**Kick-off: hydraulic log grapple for the tractor's three-point linkage**

Farmers and small woodland owners want to lift, turn and stack logs without buying a crane trailer. We will sell them a hydraulic grapple from our catalogue, about 300 a year. It is a mid-priced product: cost matters, but so do repairs and long life.

What it must do:
- Carry 700 kg, as one log or a bundle. Open to at least 900 mm and still hold a single 100 mm pole.
- Turn the load endlessly either way, with 250 N m at 180 bar.
- Open or shut in no more than 3 seconds.
- Hang the load 800 to 1,100 mm behind the lower link ends: clear of the tractor, but not so far out that the front axle goes light.
- Weigh no more than 150 kg.
- Let the load hang plumb on slopes and when it is gripped off centre.
- Stand being backed against log ends to push them level.

What it must fit:
- Category 1 linkage: 22 mm lower pins, 683 mm across the shoulders, 19 mm top pin. It should also take category 2 lower balls, which take 28 mm pins.
- One double-acting tractor outlet at 150 to 180 bar, with half-inch ISO 7241-A couplers. Pump flow differs widely between tractors and must not upset the grapple.
- A 12 V socket. The driver works everything from the seat.

If the current fails or a hose bursts, the log must stay gripped. The grapple lives outdoors in mud, bark and frost, and is greased by its owner.

We are a plate-welding and machining shop. We want to build the hydraulic drives ourselves, from bought seals and bearings, so that spares stay in our hands. We can grind only round and flat work, and long plates have to be deburred by hand.

**Design reasoning**

**What the load asks**

The log weighs 700 × 9.81 = 6.9 kN. With about 80 kg of grapple under the boom, 7.65 kN hangs from its tip. The worst cases are the full log on shut jaws at only 150 bar, and one jaw blocked at 180 bar.

**1. Getting over the log: a curved box boom**

The tip pin stands 951 mm behind the lower hitch pins and 737 mm above them. A straight strut from base to tip is simpler, but halfway along, its underside would lie almost 200 mm lower, just where logs and grapple swing. A mast with a square arm gives the room but puts the greatest moment into a welded corner. I choose a curve: two 4 mm side plates between two rolled 4 mm strips, which widen from 96 to 234 mm toward the foot.

The weakest place is at the two hose windows near the tip, where about 44 mm of the back strip's width is left. At their inner end, 7.65 kN × 146 mm / 79 mm = 14 kN, over 44 × 4 mm: 80 MPa, even without the sides' help. S355, which yields at 355 MPa, leaves room for jolts; fatigue at the cover post's weld between the windows is still to be worked out.

**2. Meeting the tractor: a folded base**

Two hood halves of 6 mm plate form roof and cheeks, 682 mm across. Category 1 balls sit outside the cheeks. Category 2 balls go on 28 mm sleeves in 64 mm clevises. A folded butt plate closes the side toward the logs; its lower lip has eleven notches, whose teeth bite into log ends.

**3. Hanging plumb: two crossed pins**

A rigid mount would load the boom with an extra 6.9 kN × 0.2 m = 1.4 kN m when a log is gripped 0.2 m off centre. A yoke with two crossed pins lets it hang. It swings 15.5° toward the tractor, 75° away and 25° to each side, and solid stops end each swing before the hoses must. There is no damper, so the driver has to let a load settle.

**4. Turning without end: a two-lobed vane motor**

A rotary ram has end stops. A geared slewing ring turns endlessly, but needs a separate oil swivel. A vane motor can carry the swivel on its own shaft.

With one lobe, 180 bar on the rotor's 77.4 × 40 mm side would push the shaft over with 56 kN. Two opposite lobes balance that. Cam radii of 39 and 44 mm and a height of 40 mm give 2π × (44² − 39²) × 40 = 104 cm³ a turn. At 180 bar and an assumed 85% efficiency that is 253 N m.

- A roller thrust bearing carries the load. Two bushes, 104 mm apart, guide the shaft.
- The rotor has 0.025 mm below it and 0.005 mm above, because the load draws it down. A ground shim sets this.
- We have no cam grinder, so the ring is made of steel that is bought hard, and its cam is finish-milled with no heat treatment after it.
- An M20 cross bolt joins the shaft to the grapple's head and takes both weight and torque.

**5. Gripping evenly: one ram and a timing bar**

Two rams would need a flow divider, or the easier jaw would close first. One ram between the jaws pushes their upper levers apart, and a crossing bar makes them move together. The narrow jaw is 298 mm wide over its tines and passes between those of the wide one, 326 mm apart, so small poles are held too.

The shut position sizes the ram, because its lever arm there falls to 19.6 mm. Half the log, 225 mm from each pivot, asks for 3.43 kN × 225 mm = 0.77 kN m. A 50 mm bore at 150 bar gives 29.5 kN × 19.6 mm = 0.58 kN m, too little to shut the jaws under the log. A 63 mm bore gives 46.8 kN and 0.92 kN m.

With one jaw blocked, the bar is pushed with an estimated 68 kN. In 8 mm plate, 32 mm wide and 451 mm between pins, it would buckle at 14 kN. In 20 mm plate, where yielding joins in, it holds about 165 kN.

The blocked jaw gets the moment of both sides, 2 × 56 kN × 52.5 mm = 5.9 kN m. Shared by two tines, this puts 180 MPa of shear into its 50 × 6 mm cross tube, before bending. Tubes, tines and blades are therefore wear steel of 450 HB.

A log resting on a blade's face may stress a 6 mm blade to 700 to 910 MPa. Both blades are therefore 10 mm thick: 910 × (6 / 10)² = 328 MPa.

**6. One outlet, two movements, no dropped log**

A 12 V selector valve shares the outlet. Without current it feeds the rotator and shuts off the ram, so a slipped button leaves the log gripped. A hose-burst valve in the ram's closing port shuts at 29 L/min.

Opening drives more oil out of that port than goes in: 40 L/min from a strong tractor would become 40 × 3,117 / 2,155 = 58 L/min and trip the valve. Flow controls therefore let in 15 L/min, which sends out 21.7. Others give the rotator 4 L/min, and a cross-port relief valve limits it to 190 bar when a log drives it.

**7. Hoses out of the bark**

Four hoses run inside the boom, through a smooth guide, and are clamped at both ends. They loop down to the rotator in the open, on the side away from the tractor. Jaw oil passes through the swivel and down the shaft, so nothing winds up. Only two short hoses follow the ram.

**Making, at 300 a year**

- Boom, base, link, head, levers and bar: laser-cut plate, folded or rolled where needed, MAG-welded and painted. No press tools.
- Bosses, collars and ram parts: turned. Holes in line are reamed after welding.
- Grapple pins: 42CrMo4, induction-hardened and ground. Hitch pins: C45, tempered and plated.
- Rotator covers: ductile iron. The top one is sand-cast, since it joins hanger, ports and flange; the bottom one is turned from bar.
- Rotor shaft and piston rod: 42CrMo4, ground and chromed.
- Bought: 22 bushes, 11 grease nipples, thrust bearing, seals, screws, hoses, couplings and valves.

**Assembly and service**

1. Weld the base and the boom on it, with a draw wire inside.
2. Weld link, head and jaws. Ream the levers on their tube before the tines cover the reamer's way. Paint, then press in the bushes.
3. Build the ram. Pin the jaws into the head, shut them, then pin in ram and bar.
4. Build the rotator from the bottom cover up. A pin ring holds the vanes in while the stator ring goes on.
5. Bolt the rotator to the head, and hang link and grapple on the boom.
6. Draw in the hoses, fit clamps, cover, valves and hitch pins, then bleed, grease and proof-load.

One keeper screw holds each grapple pin; the ram's pins come out with the jaws shut, when they clear the head. The boom hoses part from the valves at quick couplings.

**Check against the brief**

- 700 kg: boom (80 of 355 MPa) and shut grip (0.92 for 0.77 kN m) met by static calculation; the whole to be proof-loaded.
- Opening 900 mm: met, about 1,000 mm between blade edges.
- 100 mm pole: to be tested; I estimate 78 mm as the smallest.
- Endless turning: met. 250 N m: 253 calculated, to be tested; missed with hot oil.
- Open or shut in 3 s: met, 1.4 and 2.1 s at 15 L/min; the tractor must give at least 10.3 L/min.
- Reach: met, 951 mm of 800 to 1,100. The load left on the front axle is to be worked out for the lightest tractor.
- Mass: met, about 130 of 150 kg; check valve, stiffer head and longer boom may add 20 kg at most.
- Hanging plumb: met on slopes up to 15° while the boom stands upright on the tractor. Tilt from the lifting linkage can use up the 15.5°; how much is to be worked out. Off centre: met only in part. With the load about 0.7 m below the upper pin, 15.5° allows 0.7 m × tan 15.5° = 0.2 m away from the tractor; beyond that a stop takes the load and the boom is strained. At that stop the open jaws already all but touch the base, so more swing needs a longer boom, within the 1,100 mm, and more room for the yoke under it; both are to be worked out.
- Pushing log ends: to be tested.
- Linkage: pins (21.9 and 18.95 mm) and category 1 width (682 mm for 683 ± 1.5) met. The top pin sits 516 mm above the lower ones, higher than category 1 usually has it, so the top link must be adjusted. Category 2 balls fit the 27.9 mm sleeves, but the clevises, at 606 mm centres, draw those links inward; if a trial shows that the stabilisers don't allow it, clevises must be added outside the cheeks, which have to keep the category 1 width.
- Outlet, couplers and 12 V (2.5 A on a 5 A fuse): met.
- Varying flow: speed met by the flow controls, heat not. A constant 40 L/min pump sends 36 over the tractor's relief valve while the rotator turns: 10.8 kW at 180 bar. The surplus needs a bypass to the return hose, to be worked out.
- Work from the seat: missed as drawn. Lever and button suffice, but the button's leads, about 0.2 and 0.1 m, must be lengthened to reach it.
- Grip without current: met at first, since the ram is shut off; slow leakage through the valve is to be tested. Burst hose: to be tested; a slow leak won't trip the valve. Against both leaks the ram's closing port needs a pilot-operated check valve. Oil that seeps through the shut selector could press it open, so its pilot line must be relieved; how, and where the valve fits under the head, is to be worked out and tested.
- Mud, frost and long life: to be tested; every pivot of the grapple has a grease nipple.
- Mid price: not costed. Our own rotator and ram may cost more than bought ones, so both must be priced against these before release.

Weak spots to mend:
- With the full load at 180 bar, the rotator may leak about 3.2 of its 4 L/min. It then turns slowly, and hot oil makes this worse. Oil a fifth thinner would leak all 4 L/min, so rotor and vanes must fit the ring's height more closely; how closely without seizing is to be worked out.
- Skidding a log with about 4 kN of drag may make the head yield locally where the aprons end. The grapple is for lifting. Still, a cracked head could drop a log, so its sides must be stiffened there; the size is to be worked out.

Not yet in the model that follows:
- Holding up release: check valve with relieved pilot line, stiffer head, closer rotor, longer boom with room for the yoke, bypass for surplus oil, longer leads.

design.py (build123d, millimetres) builds the pieces and their assembly, and ends with product, the parts list, where each made piece names the folder of its shop programs. Its other words: bodies: what moves as one, the first standing still; joins: how the copies of a body hold; joints: a tree, each at 0 in the pose drawn; stops: copies that meet at the end of a range; loops: pins that close a linkage; followers: pushed along until they touch; springs: their two ends; cables: drawn only; order: each copy with the way it comes from, and how far; show: about six seconds of the product at work; stands: false if it is held, hung or bolted down; mounted: what a wall, door or bench holds; part_of: the larger machine; carries: the load of its use; yearly: how many are made in a year; spec: the ratings, loads, sizes and flows of such a product; drives: what moves each axis; tools: tool points with their payload; tolerances: datums, sizes and fits that matter, by piece. Part 1 of 4:

FILE: design.py
"""Three-point-hitch log grapple: a curved boom on a toothed base, a two-pin swing link, an endless vane rotator and two bypassing jaws on one ram."""
import math

from build123d import *


# ---------------------------------------------------------------- Axes. x runs from the rotator toward the tractor
NOSE_Z = 1109  # upper swing pin, along y
LINK_DROP = 100  # down to the lower swing pin, along x
STATOR_Z = 883  # underside of the stator ring
HEAD_Z = 750  # top of the head
PIVOT_Y, PIVOT_DROP = 225, 183  # jaw pivots, from the middle of the head's top
HITCH_X, HITCH_Z = 951, 372  # lower hitch pins
JAW_LEAD = 9  # degrees by which the narrow jaw leads the wide one
SWING_TOWARD, SWING_AWAY, SWING_SIDE = -15.5, 75, 25  # degrees to the swing link's stops

# ---------------------------------------------------------------- Common sizes
SHEET_T, BOOM_T, PLATE_T, HEAVY_T = 3, 4, 6, 8
SEAM = 0.15  # fit-up gap of a curved or enclosed weld seam
PLAY = 0.05  # running clearance, taken off the shaft
LEAD_IN = 1  # chamfer on bores and shaft ends
EDGE_BREAK = 0.3  # on the cut edges of long plates and tubes, which don't go in the tumbler and are brushed at the bench
PIN_D, BUSH_OD, BUSH_L = 25, 28, 20  # every pivot runs in two wrapped bushes
BOSS_D = 40  # pivot bosses, collars and bar eyes
M6, M8, M10_FINE, M20, M24 = (6, 1), (8, 1.25), (10, 1), (20, 2.5), (24, 3)  # diameter and pitch
G14 = (13.16, 1.337)  # G 1/4 port thread, ISO 228
M6_CLEAR, M8_CLEAR, M20_CLEAR = 6.6, 9, 20.5
HOSE_D, OIL_D = 15, 6

# ---------------------------------------------------------------- Boom, from the nose pin
NOSE_D, NOSE_L = 70, 138
OUTER_RUN, OUTER_R, OUTER_SWEEP = 238, 773, 74  # back strip: straight, then rolled; radius of its hollow face
INNER_RUN, INNER_R, INNER_SWEEP = 57, 792, 72  # belly strip likewise
STRIP_NOSE_W, STRIP_FOOT_W = 96, 234
BOOM_GAP = 84  # between the side plates
SIDE_START = 14  # where the side plates meet the nose boss
CREASE_R = 8
FOOT_WINDOW_H = 62  # the hoses leave the foot here
HOSE_WINDOW_X, HOSE_WINDOW_Y = (52, 146), (7, 41)  # the hoses rise under the cover here
DIAPHRAGM_H = 176  # stiffener behind the top-link ears
FUNNEL_D, FUNNEL_BORE, FUNNEL_L, FUNNEL_MOUTH = 55, 45, 30, 4  # smooth guide that leads the hoses through it
PAD_X, PAD_L = 60, 40  # plate that backs the belly strip where the yoke strikes it
NOSE_NIPPLE_AT = 20  # degrees above the rear, clear of the swing stops
COVER_X, COVER_L, COVER_W, COVER_H, COVER_RISE = 90, 148, 110, 22, 26
POST_D, POST_X, POST_TAP = 12, (31, 135), 12  # tapped posts under the cover, and its two screws
HOSE_LANES = (15.5, 31.5)  # the inner and the outer hoses under the cover
NOSE_CLAMP_L, NOSE_CLAMP_W, HOSE_NIP, POST_WELD = 24, 88, 0.4, 4.5  # the cover's front screw shuts a clamp on all four
LUG_AT = 13  # degrees round the boom's back
LUG_HALF, LUG_WING, LUG_FOLD, LUG_BEND_R = 50, 37, 58, 8
LUG_WING_H, LUG_SHOULDER = (52, 31), 63
LUG_EYE_H, LUG_TOP_R, LUG_EYE_D = 78, 30, 36
LUG_SLOT, LUG_SLOT_AT = (42, 20), (18, 35)
EAR_AT, EAR_Y, EAR_HALF, EAR_R, DOUBLER_IN = 52, 39, 69, 33, 5
EAR_HOLES, EAR_HOLE_D = (63, 36), 19.4  # ISO 730 category 1 top link
TOP_PIN_D, TOP_PIN_L, TOP_PIN_HEAD = 18.95, 117, 27  # 18.92 to 19 when plated

# ---------------------------------------------------------------- Base, from the middle of the lower hitch pins
ROOF_Z, ROOF_HALF, ROOF_SLOPE, BASE_HALF, HOOD_R = 138, 152, 22, 335, 8  # inside of the hood
ROOF_FRONT, ROOF_REAR, NOTCH_FRONT = -141, 42, -130
CHEEK_FRONT, CHEEK_KNEE, CHEEK_TOE, CHEEK_HEEL, BASE_BOTTOM = -110, (-126, -102), -137, -84, -161
CLEVIS_R, CLEVIS_NECK_R, CLEVIS_GAP, CORNER_R = 42, 12, 64, 10
INNER_EAR_BOTTOM = -150
BUTT_X, BUTT_TOP_Z, BUTT_BOTTOM_Z, BUTT_LEAN = -88, 22, -113, 23  # front face of the butt plate
LIP_L, LIP_LEAN, WIDE_BEND_R = 59, 42, 14
NOTCHES, NOTCH_PITCH, NOTCH_R, TOOTH_R = 11, 56, 17, 5
POST_REAR, POST_KNEE_Z, POST_FOOT_Z, DRAIN_D = 39, 48, -106, 12  # the boom's foot behind the butt plate
LOWER_PIN_D, LOWER_PIN_L, LOWER_PIN_HEAD, LOWER_PIN_OUT = 21.9, 191, 32, 46  # ISO 730 category 1: 21.79 to 22
SLEEVE_D, SLEEVE_L, LOWER_HOLE_D = 27.9, 62, 22.4  # ISO 730 category 2 sleeve: 27.79 to 28
PIN_SPACER_L = 46  # between the inner ear and the linch pin, so that a link can't draw its pin outward
HITCH_HEAD_H, LINCH_HOLE_D, LINCH_END = 8, 10.5, 16  # for a 10 mm linch pin, DIN 11023
SHELF_FRONT, SHELF_REAR, CLAMP_X = 9, 85, 67
CLAMP_L, CLAMP_W, CLAMP_H, CLAMP_PLATE_T, CLAMP_PITCH = 30, 56, 14.5, 4, 29  # twin clamp, DIN 3015-3

# ---------------------------------------------------------------- Swing link, from the nose pin
YOKE_HALF, YOKE_W, YOKE_TOP, YOKE_DROP, YOKE_CLIP, YOKE_R = 78, 94, 32, 62, 23, 10
LINK_GAP = 52  # between the cheeks
YOKE_BRIDGE = 40  # the web is left whole between the cheeks' tabs so that it can be folded
LINK_HALF, LINK_HORN, LINK_SHOULDER, LINK_CHIN, LINK_CHIN_HALF = 87, 58, 20, -28, 40  # cheek, from the lower pin
LONG_COLLAR, SHORT_COLLAR, SPRING_PIN_D, SPRING_PIN_AT = 23, 14, 6, 13
SWING_BOLT_L, SWING_HEAD_AF, SWING_HEAD_H = 101, 36, 15
SWING_D, SWING_BUSH_OD, SWING_HEAD_GAP = 30, 34, 0.5  # the nut clamps one cheek against the shank's shoulder; the other cheek stays free
STOP_AT, STOP_ARC, STOP_R, STOP_T, STOP_GAP = 105, 24, 45, 10, 1  # lugs under the nose boss and inside the yoke end the swing away from the tractor

# ---------------------------------------------------------------- Rotator
RING_D, RING_H, SPIGOT_H = 113, 40, 2
CAM_MINOR, CAM_MAJOR, CAM_SEAL, CAM_BLEND = 39, 44, 29, 12  # two lobes, 104 cm3 a turn; each arc is longer than the vanes' pitch, so a vane always seals on it
ROTOR_GAP, FACE_GAP, TOP_GAP = 0.3, 0.025, 0.005  # round the rotor, and under and over rotor and vanes; they are set high, as the load draws them down on the bearing
VANES, VANE_T, VANE_L, SLOT_W, SLOT_FLOOR = 8, 8, 14, 8.2, 24  # opposite vanes balance the oil's push on the rotor
HOLD_D, HOLD_DEPTH = 2.5, 3  # the fitter's pin ring holds the vanes in by these holes while the stator ring goes on
FLUTE_D, FLUTE_DEPTH, FLUTE_L = 4, 1, 6  # oil passes down the flank on the pressure side and through these flutes, and holds the vane out
VANE_SPRINGS, SPRING_PITCH, SPRING_HOLE_D, SPRING_HOLE_L = 2, 20, 5, 10
SPRING_D, SPRING_WIRE, SPRING_COILS, SPRING_FREE = 4.5, 0.5, 15, 21  # 3.3 to 6.6 N, soft enough to bear two strokes a turn for good
TIE_SCREWS, TIE_R, TIE_L, TIE_HEAD_D, TIE_HEAD_H = 8, 62.5, 60, 14, 8
FACE_SEAL_R, GALLERY_W, FACE_SEAL_DEPTH, GALLERY_DEPTH = 53, 3, 1.5, 3
KIDNEY_R, KIDNEY_AT, KIDNEY_HALF, TRANSFER_R = 40, 135, 19.5, 47.5  # each port feeds two opposite ramps
DOWEL_D, DOWEL_L, DOWEL_R, DOWEL_CLEAR = 6, 55, 46, 6.2  # the spigots centre the ring; one dowel, captive between the covers, clocks all three
BOTTOM_D, FLANGE_H, CONE_D, CONE_H = 144, 19, (108, 80), 24
BEARING_OD, BEARING_H, BEARING_BORE, POCKET_D = 60, 13, 42, 61  # roller thrust bearing 81108: it hardly gives under the load, so little oil leaks over the rotor
SHIM_BORE, SHIM_T = 41, 2  # under the rotor, a running fit in the pocket: it shuts the vane slots off from the bearing, and is ground to set the end play
WIPER_W, WIPER_H, WIPER_LEDGE, WIPER_LEDGE_L = 4, 4, 1.5, 1.5  # each wiper snaps into a groove, behind a ledge
SHAFT_D, SHAFT_DOWN = 40, 128  # from the stator's underside
LOWER_BUSH_OD, LOWER_BUSH_L, JOURNAL_D, UPPER_BUSH_OD, UPPER_BUSH_L = 44, 12, 30, 34, 15
LAND_GAP = 0.1  # beside the seals, shaft and covers don't touch
GLIDE_T, GLIDE_W, GLIDE_CORD, GLIDE_GROOVE, GLIDE_DEPTH = 1.55, 3, 2.65, 3.2, 3.75  # rotary seals in grooves to ISO 7425: a PTFE ring slides, an O-ring behind it presses and lies still
SHAFT_SEAL_Z, SWIVEL_SEALS, SWIVEL_TOP, SWIVEL_LEAD = -32, (45.5, 59.5), 64, 3  # one under the motor, and one on each side of the swivel groove
SHAFT_PORT_DROP, SHAFT_PORT_FACE, SPOT_D = 59, 17, 20
OIL_WAY_Y, OIL_WAY_D, PLUG_TAP, PORT_TAP, PORT_DRILL = 6, 9, 10, 12, 14  # jaw oil runs down the shaft
OIL_WAY_STEP, OIL_WAY_END_D = 95, 8  # each way is drilled in two steps, so that the chips clear
TOP_D, TOP_FLANGE_H, DRAFT, CAST_STOCK, CAST_R = 142, 17, 1, 2, 3  # top cover, from the ring's top
BLOCK_X, BLOCK_W, BLOCK_H, PORT_H, PORT_PITCH, PORT_DEEP = (-40, 5), 96, 44, 31, 22, 17
CHAMBER_H, SWIVEL_D, SWIVEL_W, FEED_X, RISER_X, RISER_D, RISER_TAP = 35, 53, 5, -22, -23, 5, 8
SEAL_BOSS_D, SEAL_BOSS_H = 62, 40  # the wall round the swivel groove and the chamber, between port block and hanger
HANGER_W, HANGER_R, HANGER_FOOT, BAND_W, BAND_R = 50, 26, 42, 26, 22
HORN_W, HORN_H, HORN_ROOT, HORN_FLANK, HORN_R, HORN_DRAFT = 30, 52, 19, 26, 2, 2  # a horn on the hanger's crown ends the side swing, flat on the ends of a window in the yoke
RIB_W, RIB_X = 38, 55
GUARD_HALF, GUARD_BOW_X, GUARD_BOW_R, GUARD_CORNER_R = 80, 38, 95, 25
GUARD_BAR_W, GUARD_BAR_H, GUARD_BAR_R = 14, 17, 6
FOOT_X, FOOT_W, FOOT_T, FOOT_RAMP, GUARD_SCREW_Y, GUARD_SCREW_L = (-26, 21), 26, 11, 26, 63.5, 20

# ---------------------------------------------------------------- Head, from the middle of its top
SOCKET_D, SOCKET_H, SOCKET_SPIGOT, CROSS_BOLT_H, SOCKET_FLATS, CROSS_BOLT_L = 72, 62, 60, 31, 63, 90
HEAD_HALF, HEAD_CREASE, HEAD_DEPTH, HEAD_LEAN = 116, 128, 263, 12  # inside of the side plates
HEAD_TOP_HALF, HEAD_SLOPE, HEAD_APRON, HEAD_TOP_W, APRON_W = 97, 43, 80, 186, 210
ARCH_W, ARCH_H, SPARE_PITCH, SPARE_D = 138, 36, 115, 17
HEAD_PIVOT_R, HEAD_BOTTOM_HALF, BELLY_L, BELLY_UP = 33, 148, 292, 3  # with the jaws shut, the ram's pins come out past these ears
SOCKET_DOWN, APRON_RIB_END = 46, 35  # under the top, four ribs tie the socket to the sides and the aprons
PIVOT_BOSS_L, PIVOT_NIPPLE = 45, -45  # the nipples point out and down

# ---------------------------------------------------------------- Jaws, from a pivot: outward and up
NARROW_HALF, WIDE_HALF, END_PLAY = 149, 171, 1  # outside of the tines
TUBE_AT, TUBE_D, TUBE_WALL, TUBE_OUT = (61, 49), 50, 6, 1
TINE = ((0, 0, 30), (48, -46, 20), (-24, -349, -291), (262, -446, 10), (3, -249, 335), (*TUBE_AT, 45))  # pivot, heel, throat, tip, back, crown: centre and radius
BLADE_EDGE, BLADE_LEAN, BLADE_DEPTH, BLADE_CLIP, BLADE_LAND, BLADE_BEVEL = (244, -481), 66, 104, (28, 30), 4, 45
BLADE_T = 10  # a log may rest on a blade's face
GUSSET_L, GUSSET_W, GUSSET_STRAIGHT, GUSSET_ANGLE = 134, (48, 24), 35, -48
SPACER_D = 38
LEVER_X = (-78, 12, 78)  # middles of the three levers of each jaw
MIDDLE_T = 12  # the middle levers take both the ram and the timing bar
LEVER_ARM, LEVER_ANGLE = 52.5, 127.5  # ram pin
LINK_ARM = 51.5  # the link pin lies opposite; its arm keeps the wide blade clear of the narrow tines to the end of the stroke
LEVER_R, LEVER_LINK_R, LEVER_TUBE_R = 30, 27, 40
KEEPER_L, KEEPER_R, KEEPER_SPIGOT, KEEPER_SCREW_L = 34.5, (18, 11), 22, 30
KEEPER_ANGLE = {"pivot": -68, "ram": 40, "link": 40}
PIN_L = {"short": 77, "middle": 101, "long": 166}
BAR_T, BAR_W = 20, 32  # with the wide jaw blocked it is pushed with 68 kN

# ---------------------------------------------------------------- Ram, along its axis from the base pin, drawn in
RAM_CLOSED, STROKE = 381, 165
BARREL_D, BORE_D, ROD_D = 73, 63, 35
EYE_D, EYE_FLAT = 45, 20
EYE_NIPPLE = 60  # the nipples lean away from the barrel, so that a grease gun passes under the hose
SEAL_W, SEAL_H, SEAL_GROOVE = 5, 7.3, 8  # U-cups in grooves to ISO 5597
BASE_T, BASE_SPIGOT, RECESS_D, RECESS_DEPTH = 12, 10, 40, 11  # the rod's tip stops on the recess's floor
BARREL_L, RAM_PORTS = 284, (48, 264)
BASE_SEAT_D, BASE_SEAT_L = 63.5, 20  # takes the base's spigot, and lets the hone run out
PORT_BOSS_D, PORT_BOSS_H, PORT_SEAT, PORT_HOLE_D = 22, 22, 35.5, 8
BURST_Z, BURST_L = 3.5, 7  # hose-burst valve in the boss of the closing port
ROD_THREAD_L, PISTON_L, PISTON_SEAT, PISTON_LAND, GUIDE_W, GUIDE_T = 22, 40, 22, 4, 10, 1.5
ROD_CORD, ROD_ROOT, ROD_GROOVE = 2, 19, 2.7  # O-ring under the piston
GLAND_THREAD, GLAND_THREAD_L, GLAND_FLANGE = (67, 1.5), 20, 10
GLAND_NOSE_D, GLAND_NOSE_L, GLAND_CORD, GLAND_ROOT, GLAND_GROOVE, GLAND_RING_AT, GLAND_SEAL_AT = 54, 12, 3, 58, 4, 24, 46
SPANNER_R, SPANNER_D, SPANNER_DEPTH = 29, 6, 6

# ---------------------------------------------------------------- Fittings and valve
FITTING_AF, STUD_L, ADAPTOR_HEX, NIPPLE_L, WASHER_D, WASHER_T = 17, 10, 6, 11, 19, 2
LONG_ADAPTOR_HEX = 24  # on the rotator's shaft: it brings the hose nuts out to where a spanner turns them
SUPPLY_CONTROL_HEX = 46  # body of the in-line flow control in each supply port of the selector
ELBOW_H, ELBOW_OUT, NUT_GRIP, FERRULE_D, FERRULE_L, NECK_L, NECK_D, NECK_R = 13, 19, 9, 19, 27, 7, 10, 15
HOSE_RUN_X, HOSE_RUN_Z, HOSE_SPREAD_L = 1490, 541, 85  # the four boom hoses spread out behind their clamp and run level toward the tractor
VALVE_X, VALVE_SIZE, COIL_D, COIL_L = 1640, (60, 110, 50), 45, 58  # the selector valve lies on the floor until the buyer bolts it to his tractor
RELIEF_T, RELIEF_CAP = 36, 25  # the rotator's cross-port relief valve, on the selector's side

X, Y, Z = Vector(1, 0, 0), Vector(0, 1, 0), Vector(0, 0, 1)
UP, DOWN = (Align.CENTER, Align.CENTER, Align.MIN), (Align.CENTER, Align.CENTER, Align.MAX)


# ================================================================ Drawing aids
def tan(angle):
    return math.tan(math.radians(angle))


def polar(r, angle, about=(0, 0)):
    return about[0] + r * math.cos(math.radians(angle)), about[1] + r * math.sin(math.radians(angle))


def along(start, angle, x=None, y=None):
    """Where the line from start at this angle reaches x, or y."""
    return (x, start[1] + (x - start[0]) * tan(angle)) if y is None else (start[0] + (y - start[1]) / tan(angle), y)


def at(origin, z=Z, x=None):
    return Plane(origin, x_dir=x, z_dir=z).location


def belt(*discs):
    """Adds the face whose outline runs anticlockwise round discs (x, y, r), like a belt. A negative r is a hollow, (x, y) a sharp corner."""
    discs = [(Vector(d[:2]), d[2] if len(d) > 2 else 0) for d in discs]
    runs, edges = [], []
    for (a, ra), (b, rb) in zip(discs, discs[1:] + discs[:1]):
        lean = round((ra - rb) / (b - a).length, 12)
        way = (b - a).normalized().rotate(Axis.Z, math.degrees(math.asin(lean)))
        runs.append((a + way.cross(Z) * ra, b + way.cross(Z) * rb, way))
    for (start, end, way), (onward, _, _) in zip(runs, runs[1:] + runs[:1]):
        if (end - start).length > 1e-4:
            edges.append(Edge.make_line(start, end))
        if (onward - end).length > 1e-4:
            edges.append(Edge.make_tangent_arc(end, way, onward))
    add(Face(Wire(edges)))


def round_off(radius, *corners):
    """Rounds the sketch's corners at these points."""
    fillet([vertices().sort_by_distance((*corner, 0))[0] for corner in corners], radius)


def holes(d, *centres):
    with Locations(*centres):
        Circle(d / 2, mode=Mode.SUBTRACT)


def turn(*profile, start=(0, 0, 0), way=Z, mode=Mode.ADD):
    """Revolves a half section (radius, height) about the axis from start."""
    with BuildSketch(Plane.XZ) as half:
        Polygon(*profile, align=None)
    revolve(at(start, way) * half.sketch, Axis(start, way), mode=mode)


def ring(outside, bore, z0, z1, edge=0.5, mouth=LEAD_IN):
    """A plain bush with chamfered edges and mouths."""
    a, b = bore / 2, outside / 2
    turn((a + mouth, z0), (b - edge, z0), (b, z0 + edge), (b, z1 - edge), (b - edge, z1), (a + mouth, z1), (a, z1 - mouth), (a, z0 + mouth))


def groove(d0, d1, z0, z1):
    turn((d0 / 2, z0), (d1 / 2, z0), (d1 / 2, z1), (d0 / 2, z1), mode=Mode.SUBTRACT)


def drill(start, way, d, depth, flat=False):
    """A drilled hole, with the drill's 140 degree point."""
    turn((0, 0), (d / 2, 0), (d / 2, depth), (0, depth + (0 if flat else d / 2 * tan(20))), start=start, way=way, mode=Mode.SUBTRACT)


def tap_drill(thread):
    return round(thread[0] - thread[1] + 0.001, 1)


def tap(start, way, thread, depth, drilled=None, flat=False):
    """A tapped hole; the tap drill runs two pitches on."""
    drill(start, way, thread[0], depth, flat=True)
    drill(start, way, tap_drill(thread), drilled or depth + 2 * thread[1], flat)


def hexagon(af, z0, z1):
    """A hexagon with its corners turned off at both ends."""
    with BuildPart() as head:
        with BuildSketch(Plane.XY.offset(z0)):
            RegularPolygon(af / 2, 6, major_radius=False)
        extrude(amount=z1 - z0)
        turn((0, z0), (0.48 * af, z0), (0.6 * af, z0 + 0.07 * af), (0.6 * af, z1 - 0.07 * af), (0.48 * af, z1), (0, z1), mode=Mode.INTERSECT)
    add(head.part)


class Fold:
    """Plate bent along parallel lines. Its underside runs through corners in XZ and its width along Y; s is the length in the flat blank."""

    def __init__(self, t, corners, radii):
        self.t, self.flats, self.bends = t, [], []
        points = [Vector(x, 0, z) for x, z in corners]
        ways = [(b - a).normalized() for a, b in zip(points, points[1:])]
        s, start = 0, points[0]
        for way, onward, corner, r in zip(ways, ways[1:] + [None], points[1:], [*radii, 0]):
            up = way.cross(Y)
            angle = math.degrees(math.atan2(onward.dot(up), onward.dot(way))) if onward else 0
            under = r + t if angle > 0 else -r  # from the underside to the bend's centre
            back = under * tan(angle / 2)
            length = (corner - start).length - back
            self.flats.append((s, s + length, Plane(start - way * s, way, up)))
            s += length
            if onward:
                k = 0.38 if r <= t else 0.43 if r <= 3 * t else 0.5
                allowance = math.radians(abs(angle)) * (r + k * t)
                self.bends.append((s, s + allowance, angle, r, k, Axis(corner - way * back + up * under, -Y)))
                s, start = s + allowance, corner + onward * back
        self.length = s
        self.marks = [s for flat in self.flats for s in flat[:2]]  # where each flat starts and ends

    def s(self, flat, x=None, z=None):
        """The length at which this flat reaches x, or z."""
        plane = self.flats[flat][2]
        return (x - plane.origin.X) / plane.x_dir.X if z is None else (z - plane.origin.Z) / plane.x_dir.Z

    def bend(self, blank, edge_break=0):
        """Adds the blank, bent, with its cut edges chamfered on both faces by edge_break."""
        def between(s0, s1):
            return (blank & Face.make_rect(s1 - s0, 4000, Plane(((s0 + s1) / 2, 0, 0)))).faces()

        def span(face, s):
            ys = [v.Y for v in face.vertices() if abs(v.X - s) < 1e-4]
            return min(ys), max(ys)

        def section(s, plane, y0, y1, out=0):
            return Wire.make_polygon([plane.from_local_coords((s, y, z)) for y, z in ((y0, -out), (y1, -out), (y1, self.t + out), (y0, self.t + out))])

        def is_cut(edge):
            normals = [face.normal_at(edge @ 0.5) for face in faces() if edge in face.edges()]
            return normals[0].get_angle(normals[-1]) > 45 and abs(edge.length - self.t) > 1e-3 and all(fold.distance_to(edge @ 0.5) > 1e-3 for fold in folds)

        solids, folds = [Solid.extrude(plane.location * face, plane.z_dir * self.t) for s0, s1, plane in self.flats for face in between(s0, s1)], []
        for (s0, s1, angle, _, _, axis), (_, _, plane) in zip(self.bends, self.flats):
            for face in between(s0, s1):
                (a0, a1), (b0, b1) = span(face, s0), span(face, s1)
                widens = abs(a0 - b0) + abs(a1 - b1) > 1e-4
                swept = Solid.revolve(Face(section(s0, plane, min(a0, b0) - widens, max(a1, b1) + widens)), abs(angle), axis if angle > 0 else axis.reverse())
                if widens:  # a rolled strip, whose edges are lofted in eight lengths
                    sections = [section(s0, plane, a0 + (b0 - a0) * k / 32, a1 + (b1 - a1) * k / 32, 1).rotate(axis, angle * k / 32) for k in range(33)]
                    solids += [swept & Solid.make_loft(sections[k:k + 5]) for k in range(0, 32, 4)]
                else:
                    (folds if edge_break else solids).append(swept)
        add(solids)
        if edge_break:  # the chamfer runs out at each tight fold
            chamfer(edges().filter_by(is_cut), edge_break)
        if folds:
            add(folds)


def both_sides(*half):
    """Adds the polygon of these points (s, y) and their mirror images across the s axis."""
    Polygon(*[(s, -y) for s, y in half], *half[::-1], align=None)


# ================================================================ Boom
def from_base(x, z):
    return x + HITCH_X, z + HITCH_Z - NOSE_Z


ROOF_TOP = from_base(0, ROOF_Z + PLATE_T)[1]
BOOM_REAR = from_base(POST_REAR, 0)[0]
OUTER_CENTRE, INNER_CENTRE = (OUTER_RUN, NOSE_D / 2 - OUTER_R), (INNER_RUN, -NOSE_D / 2 - BOOM_T - INNER_R)
OUTER_KNEE = (OUTER_RUN + OUTER_R * tan(OUTER_SWEEP / 2), NOSE_D / 2)
INNER_KNEE = (INNER_RUN + INNER_R * tan(INNER_SWEEP / 2), -NOSE_D / 2 - BOOM_T)
CREASE = along(OUTER_KNEE, -OUTER_SWEEP, x=BOOM_REAR)
BUTT_TOP = along(polar(PLATE_T, BUTT_LEAN, (BUTT_X, BUTT_TOP_Z)), 90 + BUTT_LEAN, y=ROOF_Z)  # its rear edge meets the roof
BUTT_REAR = BUTT_X + PLATE_T
BUTT_REAR_TOP, BUTT_REAR_BOTTOM = along(BUTT_TOP, 90 + BUTT_LEAN, x=BUTT_REAR), (BUTT_REAR, BUTT_BOTTOM_Z - PLATE_T * tan(LIP_LEAN / 2))
POST_SLOPE = math.degrees(math.atan2(POST_KNEE_Z - POST_FOOT_Z, POST_REAR - BUTT_REAR))
BACK_Z = NOSE_D / 2 + BOOM_T  # top of the back strip at the nose

OUTER_FOLD = Fold(BOOM_T, [(0, NOSE_D / 2), OUTER_KNEE, CREASE, (BOOM_REAR, ROOF_TOP)], [OUTER_R, CREASE_R])
INNER_FOLD = Fold(BOOM_T, [(0, INNER_KNEE[1]), INNER_KNEE, along(INNER_KNEE, -INNER_SWEEP, y=ROOF_TOP)], [INNER_R])
POST_FOLD = Fold(BOOM_T, [polar(1.3 * BOOM_T, POST_SLOPE, (BUTT_REAR, POST_FOOT_Z)), (POST_REAR, POST_KNEE_Z), (POST_REAR, ROOF_Z)], [CREASE_R])
LUG_TIP = polar(LUG_WING, LUG_FOLD, (LUG_HALF, 0))
LUG_FOLDS = Fold(PLATE_T, [(-LUG_TIP[0], LUG_TIP[1]), (-LUG_HALF, 0), (LUG_HALF, 0), LUG_TIP], [LUG_BEND_R] * 2)


def break_edges():
    """Chamfers the cut edges of a flat plate on both its faces."""
    chamfer(edges().filter_by(Axis.Z, reverse=True), EDGE_BREAK)


def boom_side_blank():
    horn = math.degrees(math.acos(SIDE_START / (NOSE_D / 2 + SEAM)))
    inner = (*INNER_CENTRE, -INNER_R - BOOM_T - SEAM)
    step = from_base(NOTCH_FRONT + SEAM, 0)[0]
    with BuildSketch() as blank:
        belt((SIDE_START, SEAM - NOSE_D / 2), inner, along(polar(-inner[2], 90 - INNER_SWEEP, INNER_CENTRE), -INNER_SWEEP, y=ROOF_TOP + SEAM), (step, ROOF_TOP + SEAM),
             along(from_base(BUTT_TOP[0] + SEAM, BUTT_TOP[1]), 90 + BUTT_LEAN, x=step), from_base(BUTT_REAR + SEAM, BUTT_REAR_TOP[1]), from_base(BUTT_REAR + SEAM, POST_FOOT_Z),
             from_base(POST_REAR - SEAM, POST_KNEE_Z), (CREASE[0] - SEAM, CREASE[1]), (*OUTER_CENTRE, OUTER_R - SEAM), (SIDE_START, NOSE_D / 2 - SEAM),
             polar(NOSE_D / 2 + SEAM, horn), (0, 0, -NOSE_D / 2 - SEAM), polar(NOSE_D / 2 + SEAM, -horn))
    return blank.sketch


def make_boom_side():
    with BuildPart() as side:
        extrude(boom_side_blank(), BOOM_T)
        break_edges()
    return side.part


def outer_strip_blank():
    crease, foot = OUTER_FOLD.marks[3], OUTER_FOLD.length
    (x0, x1), (y0, y1) = HOSE_WINDOW_X, HOSE_WINDOW_Y
    with BuildSketch() as blank:
        both_sides((0, STRIP_NOSE_W / 2), (crease, STRIP_FOOT_W / 2), (foot, STRIP_FOOT_W / 2))
        with Locations((foot, 0)):
            RectangleRounded(2 * FOOT_WINDOW_H, BOOM_GAP, CORNER_R, mode=Mode.SUBTRACT)
        with Locations(*[((x0 + x1) / 2, side * (y0 + y1) / 2) for side in (1, -1)]):
            RectangleRounded(x1 - x0, y1 - y0, BOOM_T, mode=Mode.SUBTRACT)
    return blank.sketch


def make_outer_strip():
    with BuildPart() as strip:
        OUTER_FOLD.bend(outer_strip_blank(), EDGE_BREAK)
    return strip.part


def inner_strip_blank():
    with BuildSketch() as blank:
        both_sides((0, STRIP_NOSE_W / 2), (INNER_FOLD.length, STRIP_FOOT_W / 2))
    return blank.sketch


def make_inner_strip():
    with BuildPart() as strip:
        INNER_FOLD.bend(inner_strip_blank(), EDGE_BREAK)
    return strip.part


def make_diaphragm():
    with BuildPart() as plate:
        with BuildSketch():
            RectangleRounded(BOOM_GAP, DIAPHRAGM_H, CORNER_R)
            holes(FUNNEL_D + 2 * SEAM, (0, 0))
        extrude(amount=BOOM_T)
    return plate.part


def make_hose_guide():
    with BuildPart() as guide:
        ring(FUNNEL_D, FUNNEL_BORE, -FUNNEL_L / 2, FUNNEL_L / 2, mouth=FUNNEL_MOUTH)
    return guide.part


def make_stop_pad():
    with BuildPart() as pad:
        with BuildSketch():
            Rectangle(PAD_L, BOOM_GAP)
        extrude(amount=HEAVY_T)
    return pad.part


def post_plate_blank():
    with BuildSketch() as blank:
        both_sides((0, BOOM_GAP / 2), (POST_FOLD.length, BOOM_GAP / 2))
        holes(DRAIN_D, (1.5 * DRAIN_D, 0))
    return blank.sketch


def make_post_plate():
    with BuildPart() as plate:
        POST_FOLD.bend(post_plate_blank())
    return plate.part


def make_clamp_shelf():
    root, tip = POST_REAR - CLAMP_X, SHELF_REAR - CLAMP_X
    with BuildPart() as shelf:
        with BuildSketch():
            both_sides((SHELF_FRONT - CLAMP_X, BOOM_GAP / 2), (root, BOOM_GAP / 2), (-CLAMP_L / 2, CLAMP_W / 2), (tip, CLAMP_W / 2))
            round_off(PLATE_T, (tip, CLAMP_W / 2), (tip, -CLAMP_W / 2))
            holes(M8_CLEAR, (0, 0))
        extrude(amount=PLATE_T)
    return shelf.part


def bushed_boss(outside, length, lean=0):
    """A boss bored for two bushes, with a tapped hole for the grease nipple that leans from +Y toward -X."""
    out = Vector(polar(1, 90 + lean))
    ring(outside, BUSH_OD, -length / 2, length / 2, edge=1)
    drill(out * outside / 2, -out, M6[0], outside / 2 - BUSH_OD / 4, flat=True)


NOSE_NIPPLES = [side * (NOSE_L - BUSH_L) / 2 for side in (1, -1)]  # over the oil hole of each bush, behind the yoke


def make_nose_boss():
    with BuildPart() as boss:
        ring(NOSE_D, BUSH_OD, -NOSE_L / 2, NOSE_L / 2, edge=1)
        for z in NOSE_NIPPLES:
            tap((0, NOSE_D / 2, z), -Y, M6, POST_TAP, NOSE_D / 2 - BUSH_OD / 4)
    return boss.part


POST_H = COVER_RISE - SHEET_T


def make_cover_post():
    with BuildPart() as post:
        Cylinder(POST_D / 2, POST_H, align=UP)
        chamfer(post.edges().filter_by(GeomType.CIRCLE), 0.5)
        tap((0, 0, POST_H), -Z, M6, POST_TAP)
    return post.part


def make_nose_clamp():
    """One of two halves, threaded on the front post; its countersink clears the post's weld."""
    hole = (POST_D + HOSE_NIP) / 2
    with BuildPart() as half:
        with BuildSketch():
            RectangleRounded(NOSE_CLAMP_L, NOSE_CLAMP_W, 2)
        extrude(amount=POST_H / 2)
        turn((0, 0), (hole + POST_WELD, 0), (hole, POST_WELD), (hole, POST_H), (0, POST_H), mode=Mode.SUBTRACT)
        for y in HOSE_LANES:
            for side in (1, -1):
                drill((-NOSE_CLAMP_L, side * y, POST_H / 2), X, HOSE_D - HOSE_NIP, 2 * NOSE_CLAMP_L)
    return half.part


COVER_FOLD = Fold(SHEET_T, [(SHEET_T - COVER_W / 2, SHEET_T - COVER_H), (SHEET_T - COVER_W / 2, 0), (COVER_W / 2 - SHEET_T, 0), (COVER_W / 2 - SHEET_T, SHEET_T - COVER_H)], [SHEET_T] * 2)
TAIL_FOLD = Fold(SHEET_T, [(0, 0), (COVER_L / 2 - SHEET_T, 0), (COVER_L / 2 - SHEET_T, SHEET_T - COVER_H)], [SHEET_T])
COVER_RELIEF = SHEET_T  # between the side flanges and the tail


def cover_blank():
    """The top with both side flanges; the boom runs along -Y."""
    with BuildSketch() as blank:
        with Locations((0, -TAIL_FOLD.marks[1] + COVER_RELIEF / 2)):
            Rectangle(COVER_FOLD.length, COVER_L / 2 + TAIL_FOLD.marks[1] - COVER_RELIEF / 2, align=Align.MIN)
        holes(M6_CLEAR, *[(COVER_FOLD.length / 2, COVER_X - x) for x in POST_X])
    return blank.sketch


def tail_blank():
    half = (COVER_FOLD.marks[3] - COVER_FOLD.marks[2] - COVER_RELIEF) / 2
    with BuildSketch() as blank:
        both_sides((TAIL_FOLD.marks[1] - COVER_RELIEF, half), (TAIL_FOLD.length, half))
    return blank.sketch


def make_hose_cover():
    with BuildPart() as cover:
        COVER_FOLD.bend(cover_blank())
        with Locations(Rot(0, 0, -90)):
            TAIL_FOLD.bend(tail_blank())
    return cover.part


def lifting_lug_blank():
    s, middle = LUG_FOLDS.marks, LUG_FOLDS.length / 2
    root, tip = LUG_WING_H
    with BuildSketch() as blank:
        belt((0, 0), (s[5], 0), (s[5], tip), (s[4], root), (s[3], root), (s[3], LUG_SHOULDER), (middle, LUG_EYE_H, LUG_TOP_R), (s[2], LUG_SHOULDER), (s[2], root), (s[1], root), (0, tip))
        holes(LUG_EYE_D, (middle, LUG_EYE_H))
        with Locations(*[(middle + side * LUG_SLOT_AT[0], LUG_SLOT_AT[1]) for side in (1, -1)]):
            SlotOverall(*LUG_SLOT, rotation=90, mode=Mode.SUBTRACT)
    return blank.sketch


def make_lifting_lug():
    with BuildPart() as lug:
        LUG_FOLDS.bend(lifting_lug_blank())
    return lug.part


def ear(inset):
    """A top-link ear that sits on the boom's back."""
    back = OUTER_R + BOOM_T
    spread = math.degrees(math.asin((EAR_HALF - 1.2 * inset) / back))
    with BuildPart() as plate:
        with BuildSketch():
            belt(polar(back + SEAM, 90 + spread, (0, -back)), (0, -back, -back - SEAM), polar(back + SEAM, 90 - spread, (0, -back)), (0, EAR_HOLES[0], EAR_R - inset))
            holes(EAR_HOLE_D, *[(0, h) for h in EAR_HOLES])
        extrude(amount=PLATE_T)
    return plate.part


def make_top_ear():
    return ear(0)


def make_ear_doubler():
    return ear(DOUBLER_IN)


# ================================================================ Base
SHOULDER = along((ROOF_HALF, ROOF_Z), -ROOF_SLOPE, x=BASE_HALF)
INNER_EAR_Y = BASE_HALF - CLEVIS_GAP
HOOD_FOLD = Fold(PLATE_T, [(0, ROOF_Z), (ROOF_HALF, ROOF_Z), SHOULDER, (BASE_HALF, BASE_BOTTOM)], [HOOD_R] * 2)
BUTT_FOLD = Fold(PLATE_T, [polar(-PLATE_T, BUTT_LEAN, BUTT_TOP), (BUTT_X, BUTT_TOP_Z), (BUTT_X, BUTT_BOTTOM_Z), polar(LIP_L, 270 - LIP_LEAN, (BUTT_X, BUTT_BOTTOM_Z))], [WIDE_BEND_R] * 2)
CLEVIS_NECK = (CLEVIS_NECK_R, math.ceil(math.sqrt((CLEVIS_R + CLEVIS_NECK_R) ** 2 - CLEVIS_NECK_R ** 2)), -CLEVIS_NECK_R)
CLEVIS_SLOPE = math.degrees(math.atan2(-BASE_BOTTOM, -CHEEK_HEEL) - math.asin(CLEVIS_R / math.hypot(BASE_BOTTOM, CHEEK_HEEL)))


def hood_blank(hand):
    """Roof, slope and cheek of one half of the base; hand is 1 or -1."""
    s, notch = HOOD_FOLD.marks, BOOM_GAP / 2 + BOOM_T + SEAM

    def cheek(x, z, *r):
        return HOOD_FOLD.s(2, z=z), x, *r

    outline = [(0, ROOF_FRONT), (s[2], ROOF_FRONT), (s[3], CHEEK_FRONT), (s[4], CHEEK_FRONT), cheek(*CHEEK_KNEE), cheek(CHEEK_TOE, BASE_BOTTOM + CORNER_R, CORNER_R), cheek(CHEEK_HEEL, BASE_BOTTOM),
               cheek(0, 0, CLEVIS_R), cheek(*CLEVIS_NECK), (HOOD_FOLD.s(1, x=INNER_EAR_Y), 0), (s[2], ROOF_REAR), (notch, ROOF_REAR), (notch, NOTCH_FRONT), (0, NOTCH_FRONT)]
    with BuildSketch() as blank:
        belt(*[(p[0], hand * p[1], *p[2:]) for p in outline[::hand]])
        round_off(CORNER_R, *[(p[0], hand * p[1]) for p in (cheek(*CHEEK_KNEE), cheek(CHEEK_HEEL, BASE_BOTTOM))])
        holes(LOWER_HOLE_D, cheek(0, 0))
    return blank.sketch


def make_near_hood():
    with BuildPart() as hood:
        HOOD_FOLD.bend(hood_blank(1), EDGE_BREAK)
    return hood.part


def make_far_hood():
    with BuildPart() as hood:
        HOOD_FOLD.bend(hood_blank(-1), EDGE_BREAK)
    return hood.part


def butt_plate_blank():
    half, edge = BASE_HALF - SEAM, BUTT_FOLD.length
    shoulder = BUTT_FOLD.s(0, z=polar(-PLATE_T, BUTT_LEAN, SHOULDER)[1]) + SEAM
    notches = [(edge, (k - (NOTCHES - 1) / 2) * NOTCH_PITCH) for k in range(NOTCHES)]
    with BuildSketch() as blank:
        both_sides((0, ROOF_HALF - SEAM), (shoulder, half), (edge, half))
        round_off(CORNER_R, *[(s, side * y) for s, y in ((0, ROOF_HALF), (shoulder, half)) for side in (1, -1)])
        holes(2 * NOTCH_R, *notches)
        round_off(TOOTH_R, *[(edge, y + side * NOTCH_R) for _, y in notches for side in (1, -1)])
    return blank.sketch


def make_butt_plate():
    with BuildPart() as plate:
        BUTT_FOLD.bend(butt_plate_blank(), EDGE_BREAK)
    return plate.part


def make_inner_ear():
    top = along((ROOF_HALF, ROOF_Z), -ROOF_SLOPE, x=INNER_EAR_Y)[1] - SEAM
    heel = along((CHEEK_HEEL, BASE_BOTTOM), CLEVIS_SLOPE, y=INNER_EAR_BOTTOM)
    front = [along(BUTT_TOP, 90 + BUTT_LEAN, y=top), BUTT_REAR_TOP, BUTT_REAR_BOTTOM, along(BUTT_REAR_BOTTOM, 90 - LIP_LEAN, y=INNER_EAR_BOTTOM)]
    with BuildPart() as plate:
        with BuildSketch():
            belt(heel, (0, 0, CLEVIS_R), CLEVIS_NECK, (0, top), *[(x + SEAM, z) for x, z in front])
            round_off(CORNER_R, heel)
            holes(LOWER_HOLE_D, (0, 0))
        extrude(amount=PLATE_T)
    return plate.part


def hitch_pin(d, length, head):
    r, h = d / 2, head / 2
    with BuildPart() as pin:
        turn((0, -length), (r - 2, -length), (r, 4 - length), (r, 0), (h - 1, 0), (h, 1), (h, HITCH_HEAD_H - 1), (h - 1, HITCH_HEAD_H), (0, HITCH_HEAD_H))
        drill((r, 0, LINCH_END - length), -X, LINCH_HOLE_D, d)
    return pin.part


def make_lower_pin():
    return hitch_pin(LOWER_PIN_D, LOWER_PIN_L, LOWER_PIN_HEAD)


def make_top_pin():
    return hitch_pin(TOP_PIN_D, TOP_PIN_L, TOP_PIN_HEAD)


def make_pin_sleeve(length=SLEEVE_L):
    with BuildPart() as sleeve:
        ring(SLEEVE_D, LOWER_HOLE_D, -length / 2, length / 2, mouth=0.5)
    return sleeve.part


def make_pin_spacer():
    return make_pin_sleeve(PIN_SPACER_L)


# ================================================================ Swing link
YOKE_FOLD = Fold(HEAVY_T, [(-YOKE_HALF, YOKE_TOP), (-YOKE_HALF, -YOKE_DROP), (YOKE_HALF, -YOKE_DROP), (YOKE_HALF, YOKE_TOP)], [YOKE_R] * 2)
YOKE_EYES = [(YOKE_TOP, 0), (YOKE_FOLD.length - YOKE_TOP, 0)]
NOSE_PIN_L = 2 * YOKE_HALF + LONG_COLLAR + SHORT_COLLAR + 2 * LEAD_IN


def link_yoke_blank(eye=PIN_D):
    end, horn = YOKE_FOLD.length, YOKE_FOLD.s(0, z=LINK_HORN - LINK_DROP)
    with BuildSketch() as blank:
        both_sides((0, YOKE_W / 2 - YOKE_CLIP), (YOKE_CLIP, YOKE_W / 2), (end - YOKE_CLIP, YOKE_W / 2), (end, YOKE_W / 2 - YOKE_CLIP))
        fillet(blank.vertices(), HEAVY_T)
        holes(eye, *YOKE_EYES)
        with Locations((end / 2, 0)):
            RectangleRounded(2 * HORN_FLANK, HORN_W + 2, HORN_R, mode=Mode.SUBTRACT)
            with GridLocations((end + YOKE_BRIDGE) / 2 - horn, LINK_GAP + HEAVY_T + 2 * SEAM, 2, 2):
                Rectangle((end - YOKE_BRIDGE) / 2 - horn, HEAVY_T + 2 * SEAM, mode=Mode.SUBTRACT)  # the cheeks are let in here, against the inner edges
    return blank.sketch


def make_link_yoke():
    with BuildPart() as yoke:
        YOKE_FOLD.bend(link_yoke_blank())
    return yoke.part


def make_link_cheek(eye=SWING_D):
    inside, web = YOKE_HALF - HEAVY_T, LINK_DROP - YOKE_DROP + HEAVY_T
    half = [(LINK_CHIN_HALF, LINK_CHIN), (LINK_HALF, LINK_SHOULDER), (LINK_HALF, LINK_HORN), (inside, LINK_HORN), (inside, web), (YOKE_BRIDGE / 2 + SEAM, web), (YOKE_BRIDGE / 2 + SEAM, web - HEAVY_T)]
    with BuildPart() as cheek:
        with BuildSketch():
            Polygon(*half, *[(-y, z) for y, z in half[::-1]], align=None)
            round_off(YOKE_R, (inside, web), (-inside, web))
            round_off(HEAVY_T / 2, *[(side * y, z) for y, z in half[:3] for side in (1, -1)])
            holes(eye, (0, 0))
        extrude(amount=HEAVY_T)
    return cheek.part


def make_nut_cheek():
    return make_link_cheek(PIN_D)


def make_swing_stop():
    """A piece of a ring round the nose boss, anticlockwise from +X."""
    with BuildPart() as lug:
        with BuildSketch(Plane.XZ):
            with Locations((NOSE_D / 2 + SEAM, 0)):
                Rectangle(STOP_R - NOSE_D / 2 - SEAM, STOP_T, align=Align.MIN)
        revolve(axis=Axis.Z, revolution_arc=STOP_ARC)
    return lug.part


def make_short_collar():
    with BuildPart() as collar:
        ring(BOSS_D, PIN_D, 0, SHORT_COLLAR, edge=1)
    return collar.part


def make_long_collar():
    with BuildPart() as collar:
        ring(BOSS_D, PIN_D, 0, LONG_COLLAR, edge=1)
        drill((BOSS_D / 2, 0, SPRING_PIN_AT), -X, SPRING_PIN_D, BOSS_D)
    return collar.part


NOSE_PIN_HOLE = LEAD_IN + LONG_COLLAR - SPRING_PIN_AT


def make_nose_pin():
    with BuildPart() as pin:
        Cylinder((PIN_D - PLAY) / 2, NOSE_PIN_L, align=UP)
        chamfer(pin.edges().filter_by(GeomType.CIRCLE), 1.5)
        drill((PIN_D / 2, 0, NOSE_PIN_HOLE), -X, SPRING_PIN_D, PIN_D)
    return pin.part


SWING_SHANK_L = SWING_HEAD_GAP + HEAVY_T + LINK_GAP  # from the head to the shoulder
SWING_SEAT_END = SWING_SHANK_L + HEAVY_T - 0.5  # its seat ends just inside the clamped cheek


def make_swing_bolt():
    r, seat, thread, relief = (SWING_D - PLAY) / 2, PIN_D / 2 - PLAY, M24[0] / 2, M24[0] / 2 - 2
    neck = SWING_SEAT_END + 1.5 * M24[1]
    with BuildPart() as bolt:
        turn((0, 0), (r, 0), (r, 1 - SWING_SHANK_L), (r - 0.4, -SWING_SHANK_L), (seat, -SWING_SHANK_L), (seat, 1 - SWING_SEAT_END), (thread, -SWING_SEAT_END), (relief, -SWING_SEAT_END),
             (relief, -neck), (thread, -neck), (thread, 2 - SWING_BOLT_L), (thread - 2, -SWING_BOLT_L), (0, -SWING_BOLT_L))
        hexagon(SWING_HEAD_AF, 0, SWING_HEAD_H)
    return bolt.part


# ================================================================ Rotator
TIES = [polar(TIE_R, (k + 0.5) * 360 / TIE_SCREWS) for k in range(TIE_SCREWS)]
DOWEL_DEPTH = (DOWEL_L - RING_H) / 2 + 1
BEARING_FLOOR = FACE_GAP - BEARING_H - SHIM_T
BOTTOM_Z = -FLANGE_H - CONE_H
LOWER_BUSH_Z = BEARING_FLOOR - 0.5 - LOWER_BUSH_L  # the shoulders that the two bushes are pressed against
UPPER_BUSH_Z = CHAMBER_H + UPPER_BUSH_L
SHAFT_UP = RING_H + UPPER_BUSH_Z + 1
OIL_WAY_L = SHAFT_UP + SHAFT_PORT_DROP - 1
SHAFT_WIPER_Z = BOTTOM_Z + WIPER_LEDGE_L

SWIVEL_ROOT, SHAFT_SEAL_ROOT = SHAFT_D - 2 * GLIDE_DEPTH, SHAFT_D + 2 * GLIDE_DEPTH
HANGER_Z = NOSE_Z - LINK_DROP - STATOR_Z - RING_H
CROSS_BOLT_Z = HEAD_Z + CROSS_BOLT_H - STATOR_Z
SWIVEL_Z = sum(SWIVEL_SEALS) / 2
SHAFT_FEEDS = [(-1, SHAFT_D / 2, SWIVEL_Z), (1, JOURNAL_D / 2, RING_H + PORT_H - 1)]  # side, radius and height of the cross hole into each oil way
SWIVEL_GROOVE_Z = [SWIVEL_Z - RING_H + side * SWIVEL_W / 2 for side in (-1, 1)]
PORTS_Y = [(k - 1.5) * PORT_PITCH for k in range(4)]  # turn, close, open, turn back; only opening puts pressure on the shaft's top
VANE_ANGLES = [(k + 0.5) * 360 / VANES for k in range(VANES)]
VANE_TIPS = [CAM_MINOR if abs(a % 180 - 90) < CAM_SEAL else CAM_MAJOR for a in VANE_ANGLES]
SPRING_ROWS = [RING_H / 2 + (k - (VANE_SPRINGS - 1) / 2) * SPRING_PITCH for k in range(VANE_SPRINGS)]
FLUTES = [(0, side * ((VANE_T + FLUTE_D) / 2 - FLUTE_DEPTH), z + SPRING_PITCH / 2) for side in (1, -1) for z in SPRING_ROWS[:-1]]
HOLD_HOLES = [((VANE_L / 2, 0, FACE_GAP), Z), ((VANE_L / 2, 0, RING_H - TOP_GAP), -Z)]


def galleries(first, feeds):
    """Kidneys over two opposite ramps and the groove that joins them, anticlockwise from the angle first; further kidneys at the angles feeds."""
    with BuildSketch() as cut:
        SlotArc(Edge.make_circle(TRANSFER_R, start_angle=first, end_angle=first + 180), GALLERY_W)
        for angle in (first, first + 180, *feeds):
            SlotArc(Edge.make_circle(KIDNEY_R, start_angle=angle - KIDNEY_HALF, end_angle=angle + KIDNEY_HALF), GALLERY_W)
        for angle in (first, first + 180):
            with Locations(polar((KIDNEY_R + TRANSFER_R) / 2, angle)):
                Rectangle(TRANSFER_R - KIDNEY_R, GALLERY_W, rotation=angle)
    return cut.sketch


def working_face(way, dowel_d, first, *feeds):
    """What both covers have in the face that closes the ring; way points into the cover."""
    groove(2 * FACE_SEAL_R - GALLERY_W, 2 * FACE_SEAL_R + GALLERY_W, 0, way * FACE_SEAL_DEPTH)
    extrude(galleries(first, feeds), GALLERY_DEPTH, dir=Z * way, mode=Mode.SUBTRACT)
    drill((0, DOWEL_R, 0), Z * way, dowel_d, DOWEL_DEPTH)


def bottom_cover_turned():
    r, rim, pocket, seat = RING_D / 2, BOTTOM_D / 2, POCKET_D / 2, LOWER_BUSH_OD / 2
    land, ledge = SHAFT_D / 2 + LAND_GAP, SHAFT_D / 2 + WIPER_W - WIPER_LEDGE
    with BuildPart() as cover:
        turn((ledge, BOTTOM_Z), (CONE_D[1] / 2, BOTTOM_Z), (CONE_D[0] / 2, -FLANGE_H), (rim - 1, -FLANGE_H), (rim, 1 - FLANGE_H), (rim, SPIGOT_H - 1), (rim - 1, SPIGOT_H),
             (r + 0.5, SPIGOT_H), (r, SPIGOT_H - 0.5), (r, 0), (pocket, 0), (pocket, BEARING_FLOOR), (seat + 0.5, BEARING_FLOOR), (seat, BEARING_FLOOR - 0.5),
             (seat, LOWER_BUSH_Z), (land, LOWER_BUSH_Z), (land, SHAFT_WIPER_Z), (ledge, SHAFT_WIPER_Z))
        groove(0, SHAFT_SEAL_ROOT, SHAFT_SEAL_Z - GLIDE_GROOVE / 2, SHAFT_SEAL_Z + GLIDE_GROOVE / 2)
        groove(0, SHAFT_D + 2 * WIPER_W, SHAFT_WIPER_Z, SHAFT_WIPER_Z + WIPER_H)
    return cover.part


def make_bottom_cover():
    with BuildPart() as cover:
        add(bottom_cover_turned())
        working_face(-1, DOWEL_D, 360 - KIDNEY_AT)
        for tie in TIES:
            drill((*tie, -FLANGE_H), Z, M8_CLEAR, FLANGE_H + SPIGOT_H)
            drill((*tie, -FLANGE_H), Z, TIE_HEAD_D, TIE_HEAD_H, flat=True)
    return cover.part


def cam_bore():
    """Two lobes: sealing arcs on the y axis, straight ramps, and blends into the working arcs."""
    reach = CAM_MAJOR - CAM_BLEND
    blend = 90 - CAM_SEAL - math.degrees(math.acos((CAM_MINOR - CAM_BLEND) / reach))
    with BuildSketch() as bore:
        belt(*[disc for a in (0, 180) for disc in ((0, 0, CAM_MAJOR), (*polar(reach, a + blend), CAM_BLEND), (0, 0, CAM_MINOR), (*polar(reach, a + 180 - blend), CAM_BLEND))])
    return bore.sketch


def make_stator_ring():
    with BuildPart() as stator:
        Cylinder((RING_D - PLAY) / 2, RING_H, align=UP)
        chamfer(stator.edges().filter_by(GeomType.CIRCLE), 0.5)
        extrude(cam_bore(), RING_H, dir=Z, mode=Mode.SUBTRACT)
        drill((0, DOWEL_R, RING_H), -Z, DOWEL_CLEAR, RING_H)
    return stator.part


def rotor_shaft_turned():
    r, rotor, low, high = (SHAFT_D - PLAY) / 2, CAM_MINOR - ROTOR_GAP, FACE_GAP, RING_H - TOP_GAP
    land, journal = SHAFT_D / 2 - LAND_GAP, (JOURNAL_D - PLAY) / 2
    with BuildPart() as shaft:
        turn((0, -SHAFT_DOWN), (r - 1.5, -SHAFT_DOWN), (r, 4 - SHAFT_DOWN), (r, low), (rotor, low), (rotor, high), (land, high), (land, SWIVEL_TOP - 1), (land - 0.5, SWIVEL_TOP),
             (journal + 1, SWIVEL_TOP), (journal, SWIVEL_TOP + 1), (journal, SHAFT_UP - 1), (journal - 0.5, SHAFT_UP), (0, SHAFT_UP))
        for z in SWIVEL_SEALS:
            groove(SWIVEL_ROOT, SHAFT_D, z - GLIDE_GROOVE / 2, z + GLIDE_GROOVE / 2)
    return shaft.part


def make_rotor_shaft():
    with BuildPart() as shaft:
        add(rotor_shaft_turned())
        with BuildSketch():
            with PolarLocations(SLOT_FLOOR, VANES, VANE_ANGLES[0]):
                Rectangle(CAM_MAJOR, SLOT_W, align=(Align.MIN, Align.CENTER))
        extrude(amount=RING_H, mode=Mode.SUBTRACT)
        drill((0, SHAFT_D / 2, CROSS_BOLT_Z), -Y, M20_CLEAR, SHAFT_D)
        for side in (1, -1):
            port = (0, side * SHAFT_PORT_FACE, -SHAFT_PORT_DROP)
            drill(port, Y * side, SPOT_D, SHAFT_D / 2, flat=True)
            tap(port, Y * -side, G14, PORT_TAP, PORT_DRILL, flat=True)
            drill((0, side * OIL_WAY_Y, SHAFT_UP), -Z, OIL_WAY_D, OIL_WAY_STEP)
            drill((0, side * OIL_WAY_Y, SHAFT_UP), -Z, OIL_WAY_END_D, OIL_WAY_L)
        drill((0, -OIL_WAY_Y, SHAFT_UP), -Z, M10_FINE[0], PLUG_TAP, flat=True)  # plugged; the other way stays open, so the upper bush has the same pressure at both ends
        for side, r, z in SHAFT_FEEDS:
            drill((0, side * r, z), Y * -side, RISER_D, r - OIL_WAY_Y)
    return shaft.part


def make_vane():
    """From its inner edge along +X."""
    r = VANE_T / 2
    with BuildPart() as vane:
        with BuildSketch(Plane.XY.offset(FACE_GAP)):
            belt((0, -r), (VANE_L - r, 0, r), (0, r))
        extrude(amount=RING_H - FACE_GAP - TOP_GAP)
        for start, way in HOLD_HOLES:
            drill(start, way, HOLD_D, HOLD_DEPTH)
        for z in SPRING_ROWS:
            drill((0, 0, z), X, SPRING_HOLE_D, SPRING_HOLE_L, flat=True)
        for flute in FLUTES:
            drill(flute, X, FLUTE_D, FLUTE_L, flat=True)
    return vane.part


def spring_length(tip):
    return tip - VANE_L + SPRING_HOLE_L - SLOT_FLOOR


def vane_spring(tip):
    with BuildPart() as spring:
        Cylinder(SPRING_D / 2, spring_length(tip), align=UP)
        Cylinder(SPRING_D / 2 - SPRING_WIRE, spring_length(tip), align=UP, mode=Mode.SUBTRACT)
    return spring.part


def make_vane_spring():
    return vane_spring(CAM_MAJOR)


def make_pressed_vane_spring():
    return vane_spring(CAM_MINOR)


def make_bearing_shim(outside=POCKET_D - PLAY):
    with BuildPart() as shim:
        with BuildSketch():
            Circle(outside / 2)
            holes(SHIM_BORE, (0, 0))
        extrude(amount=SHIM_T)
    return shim.part
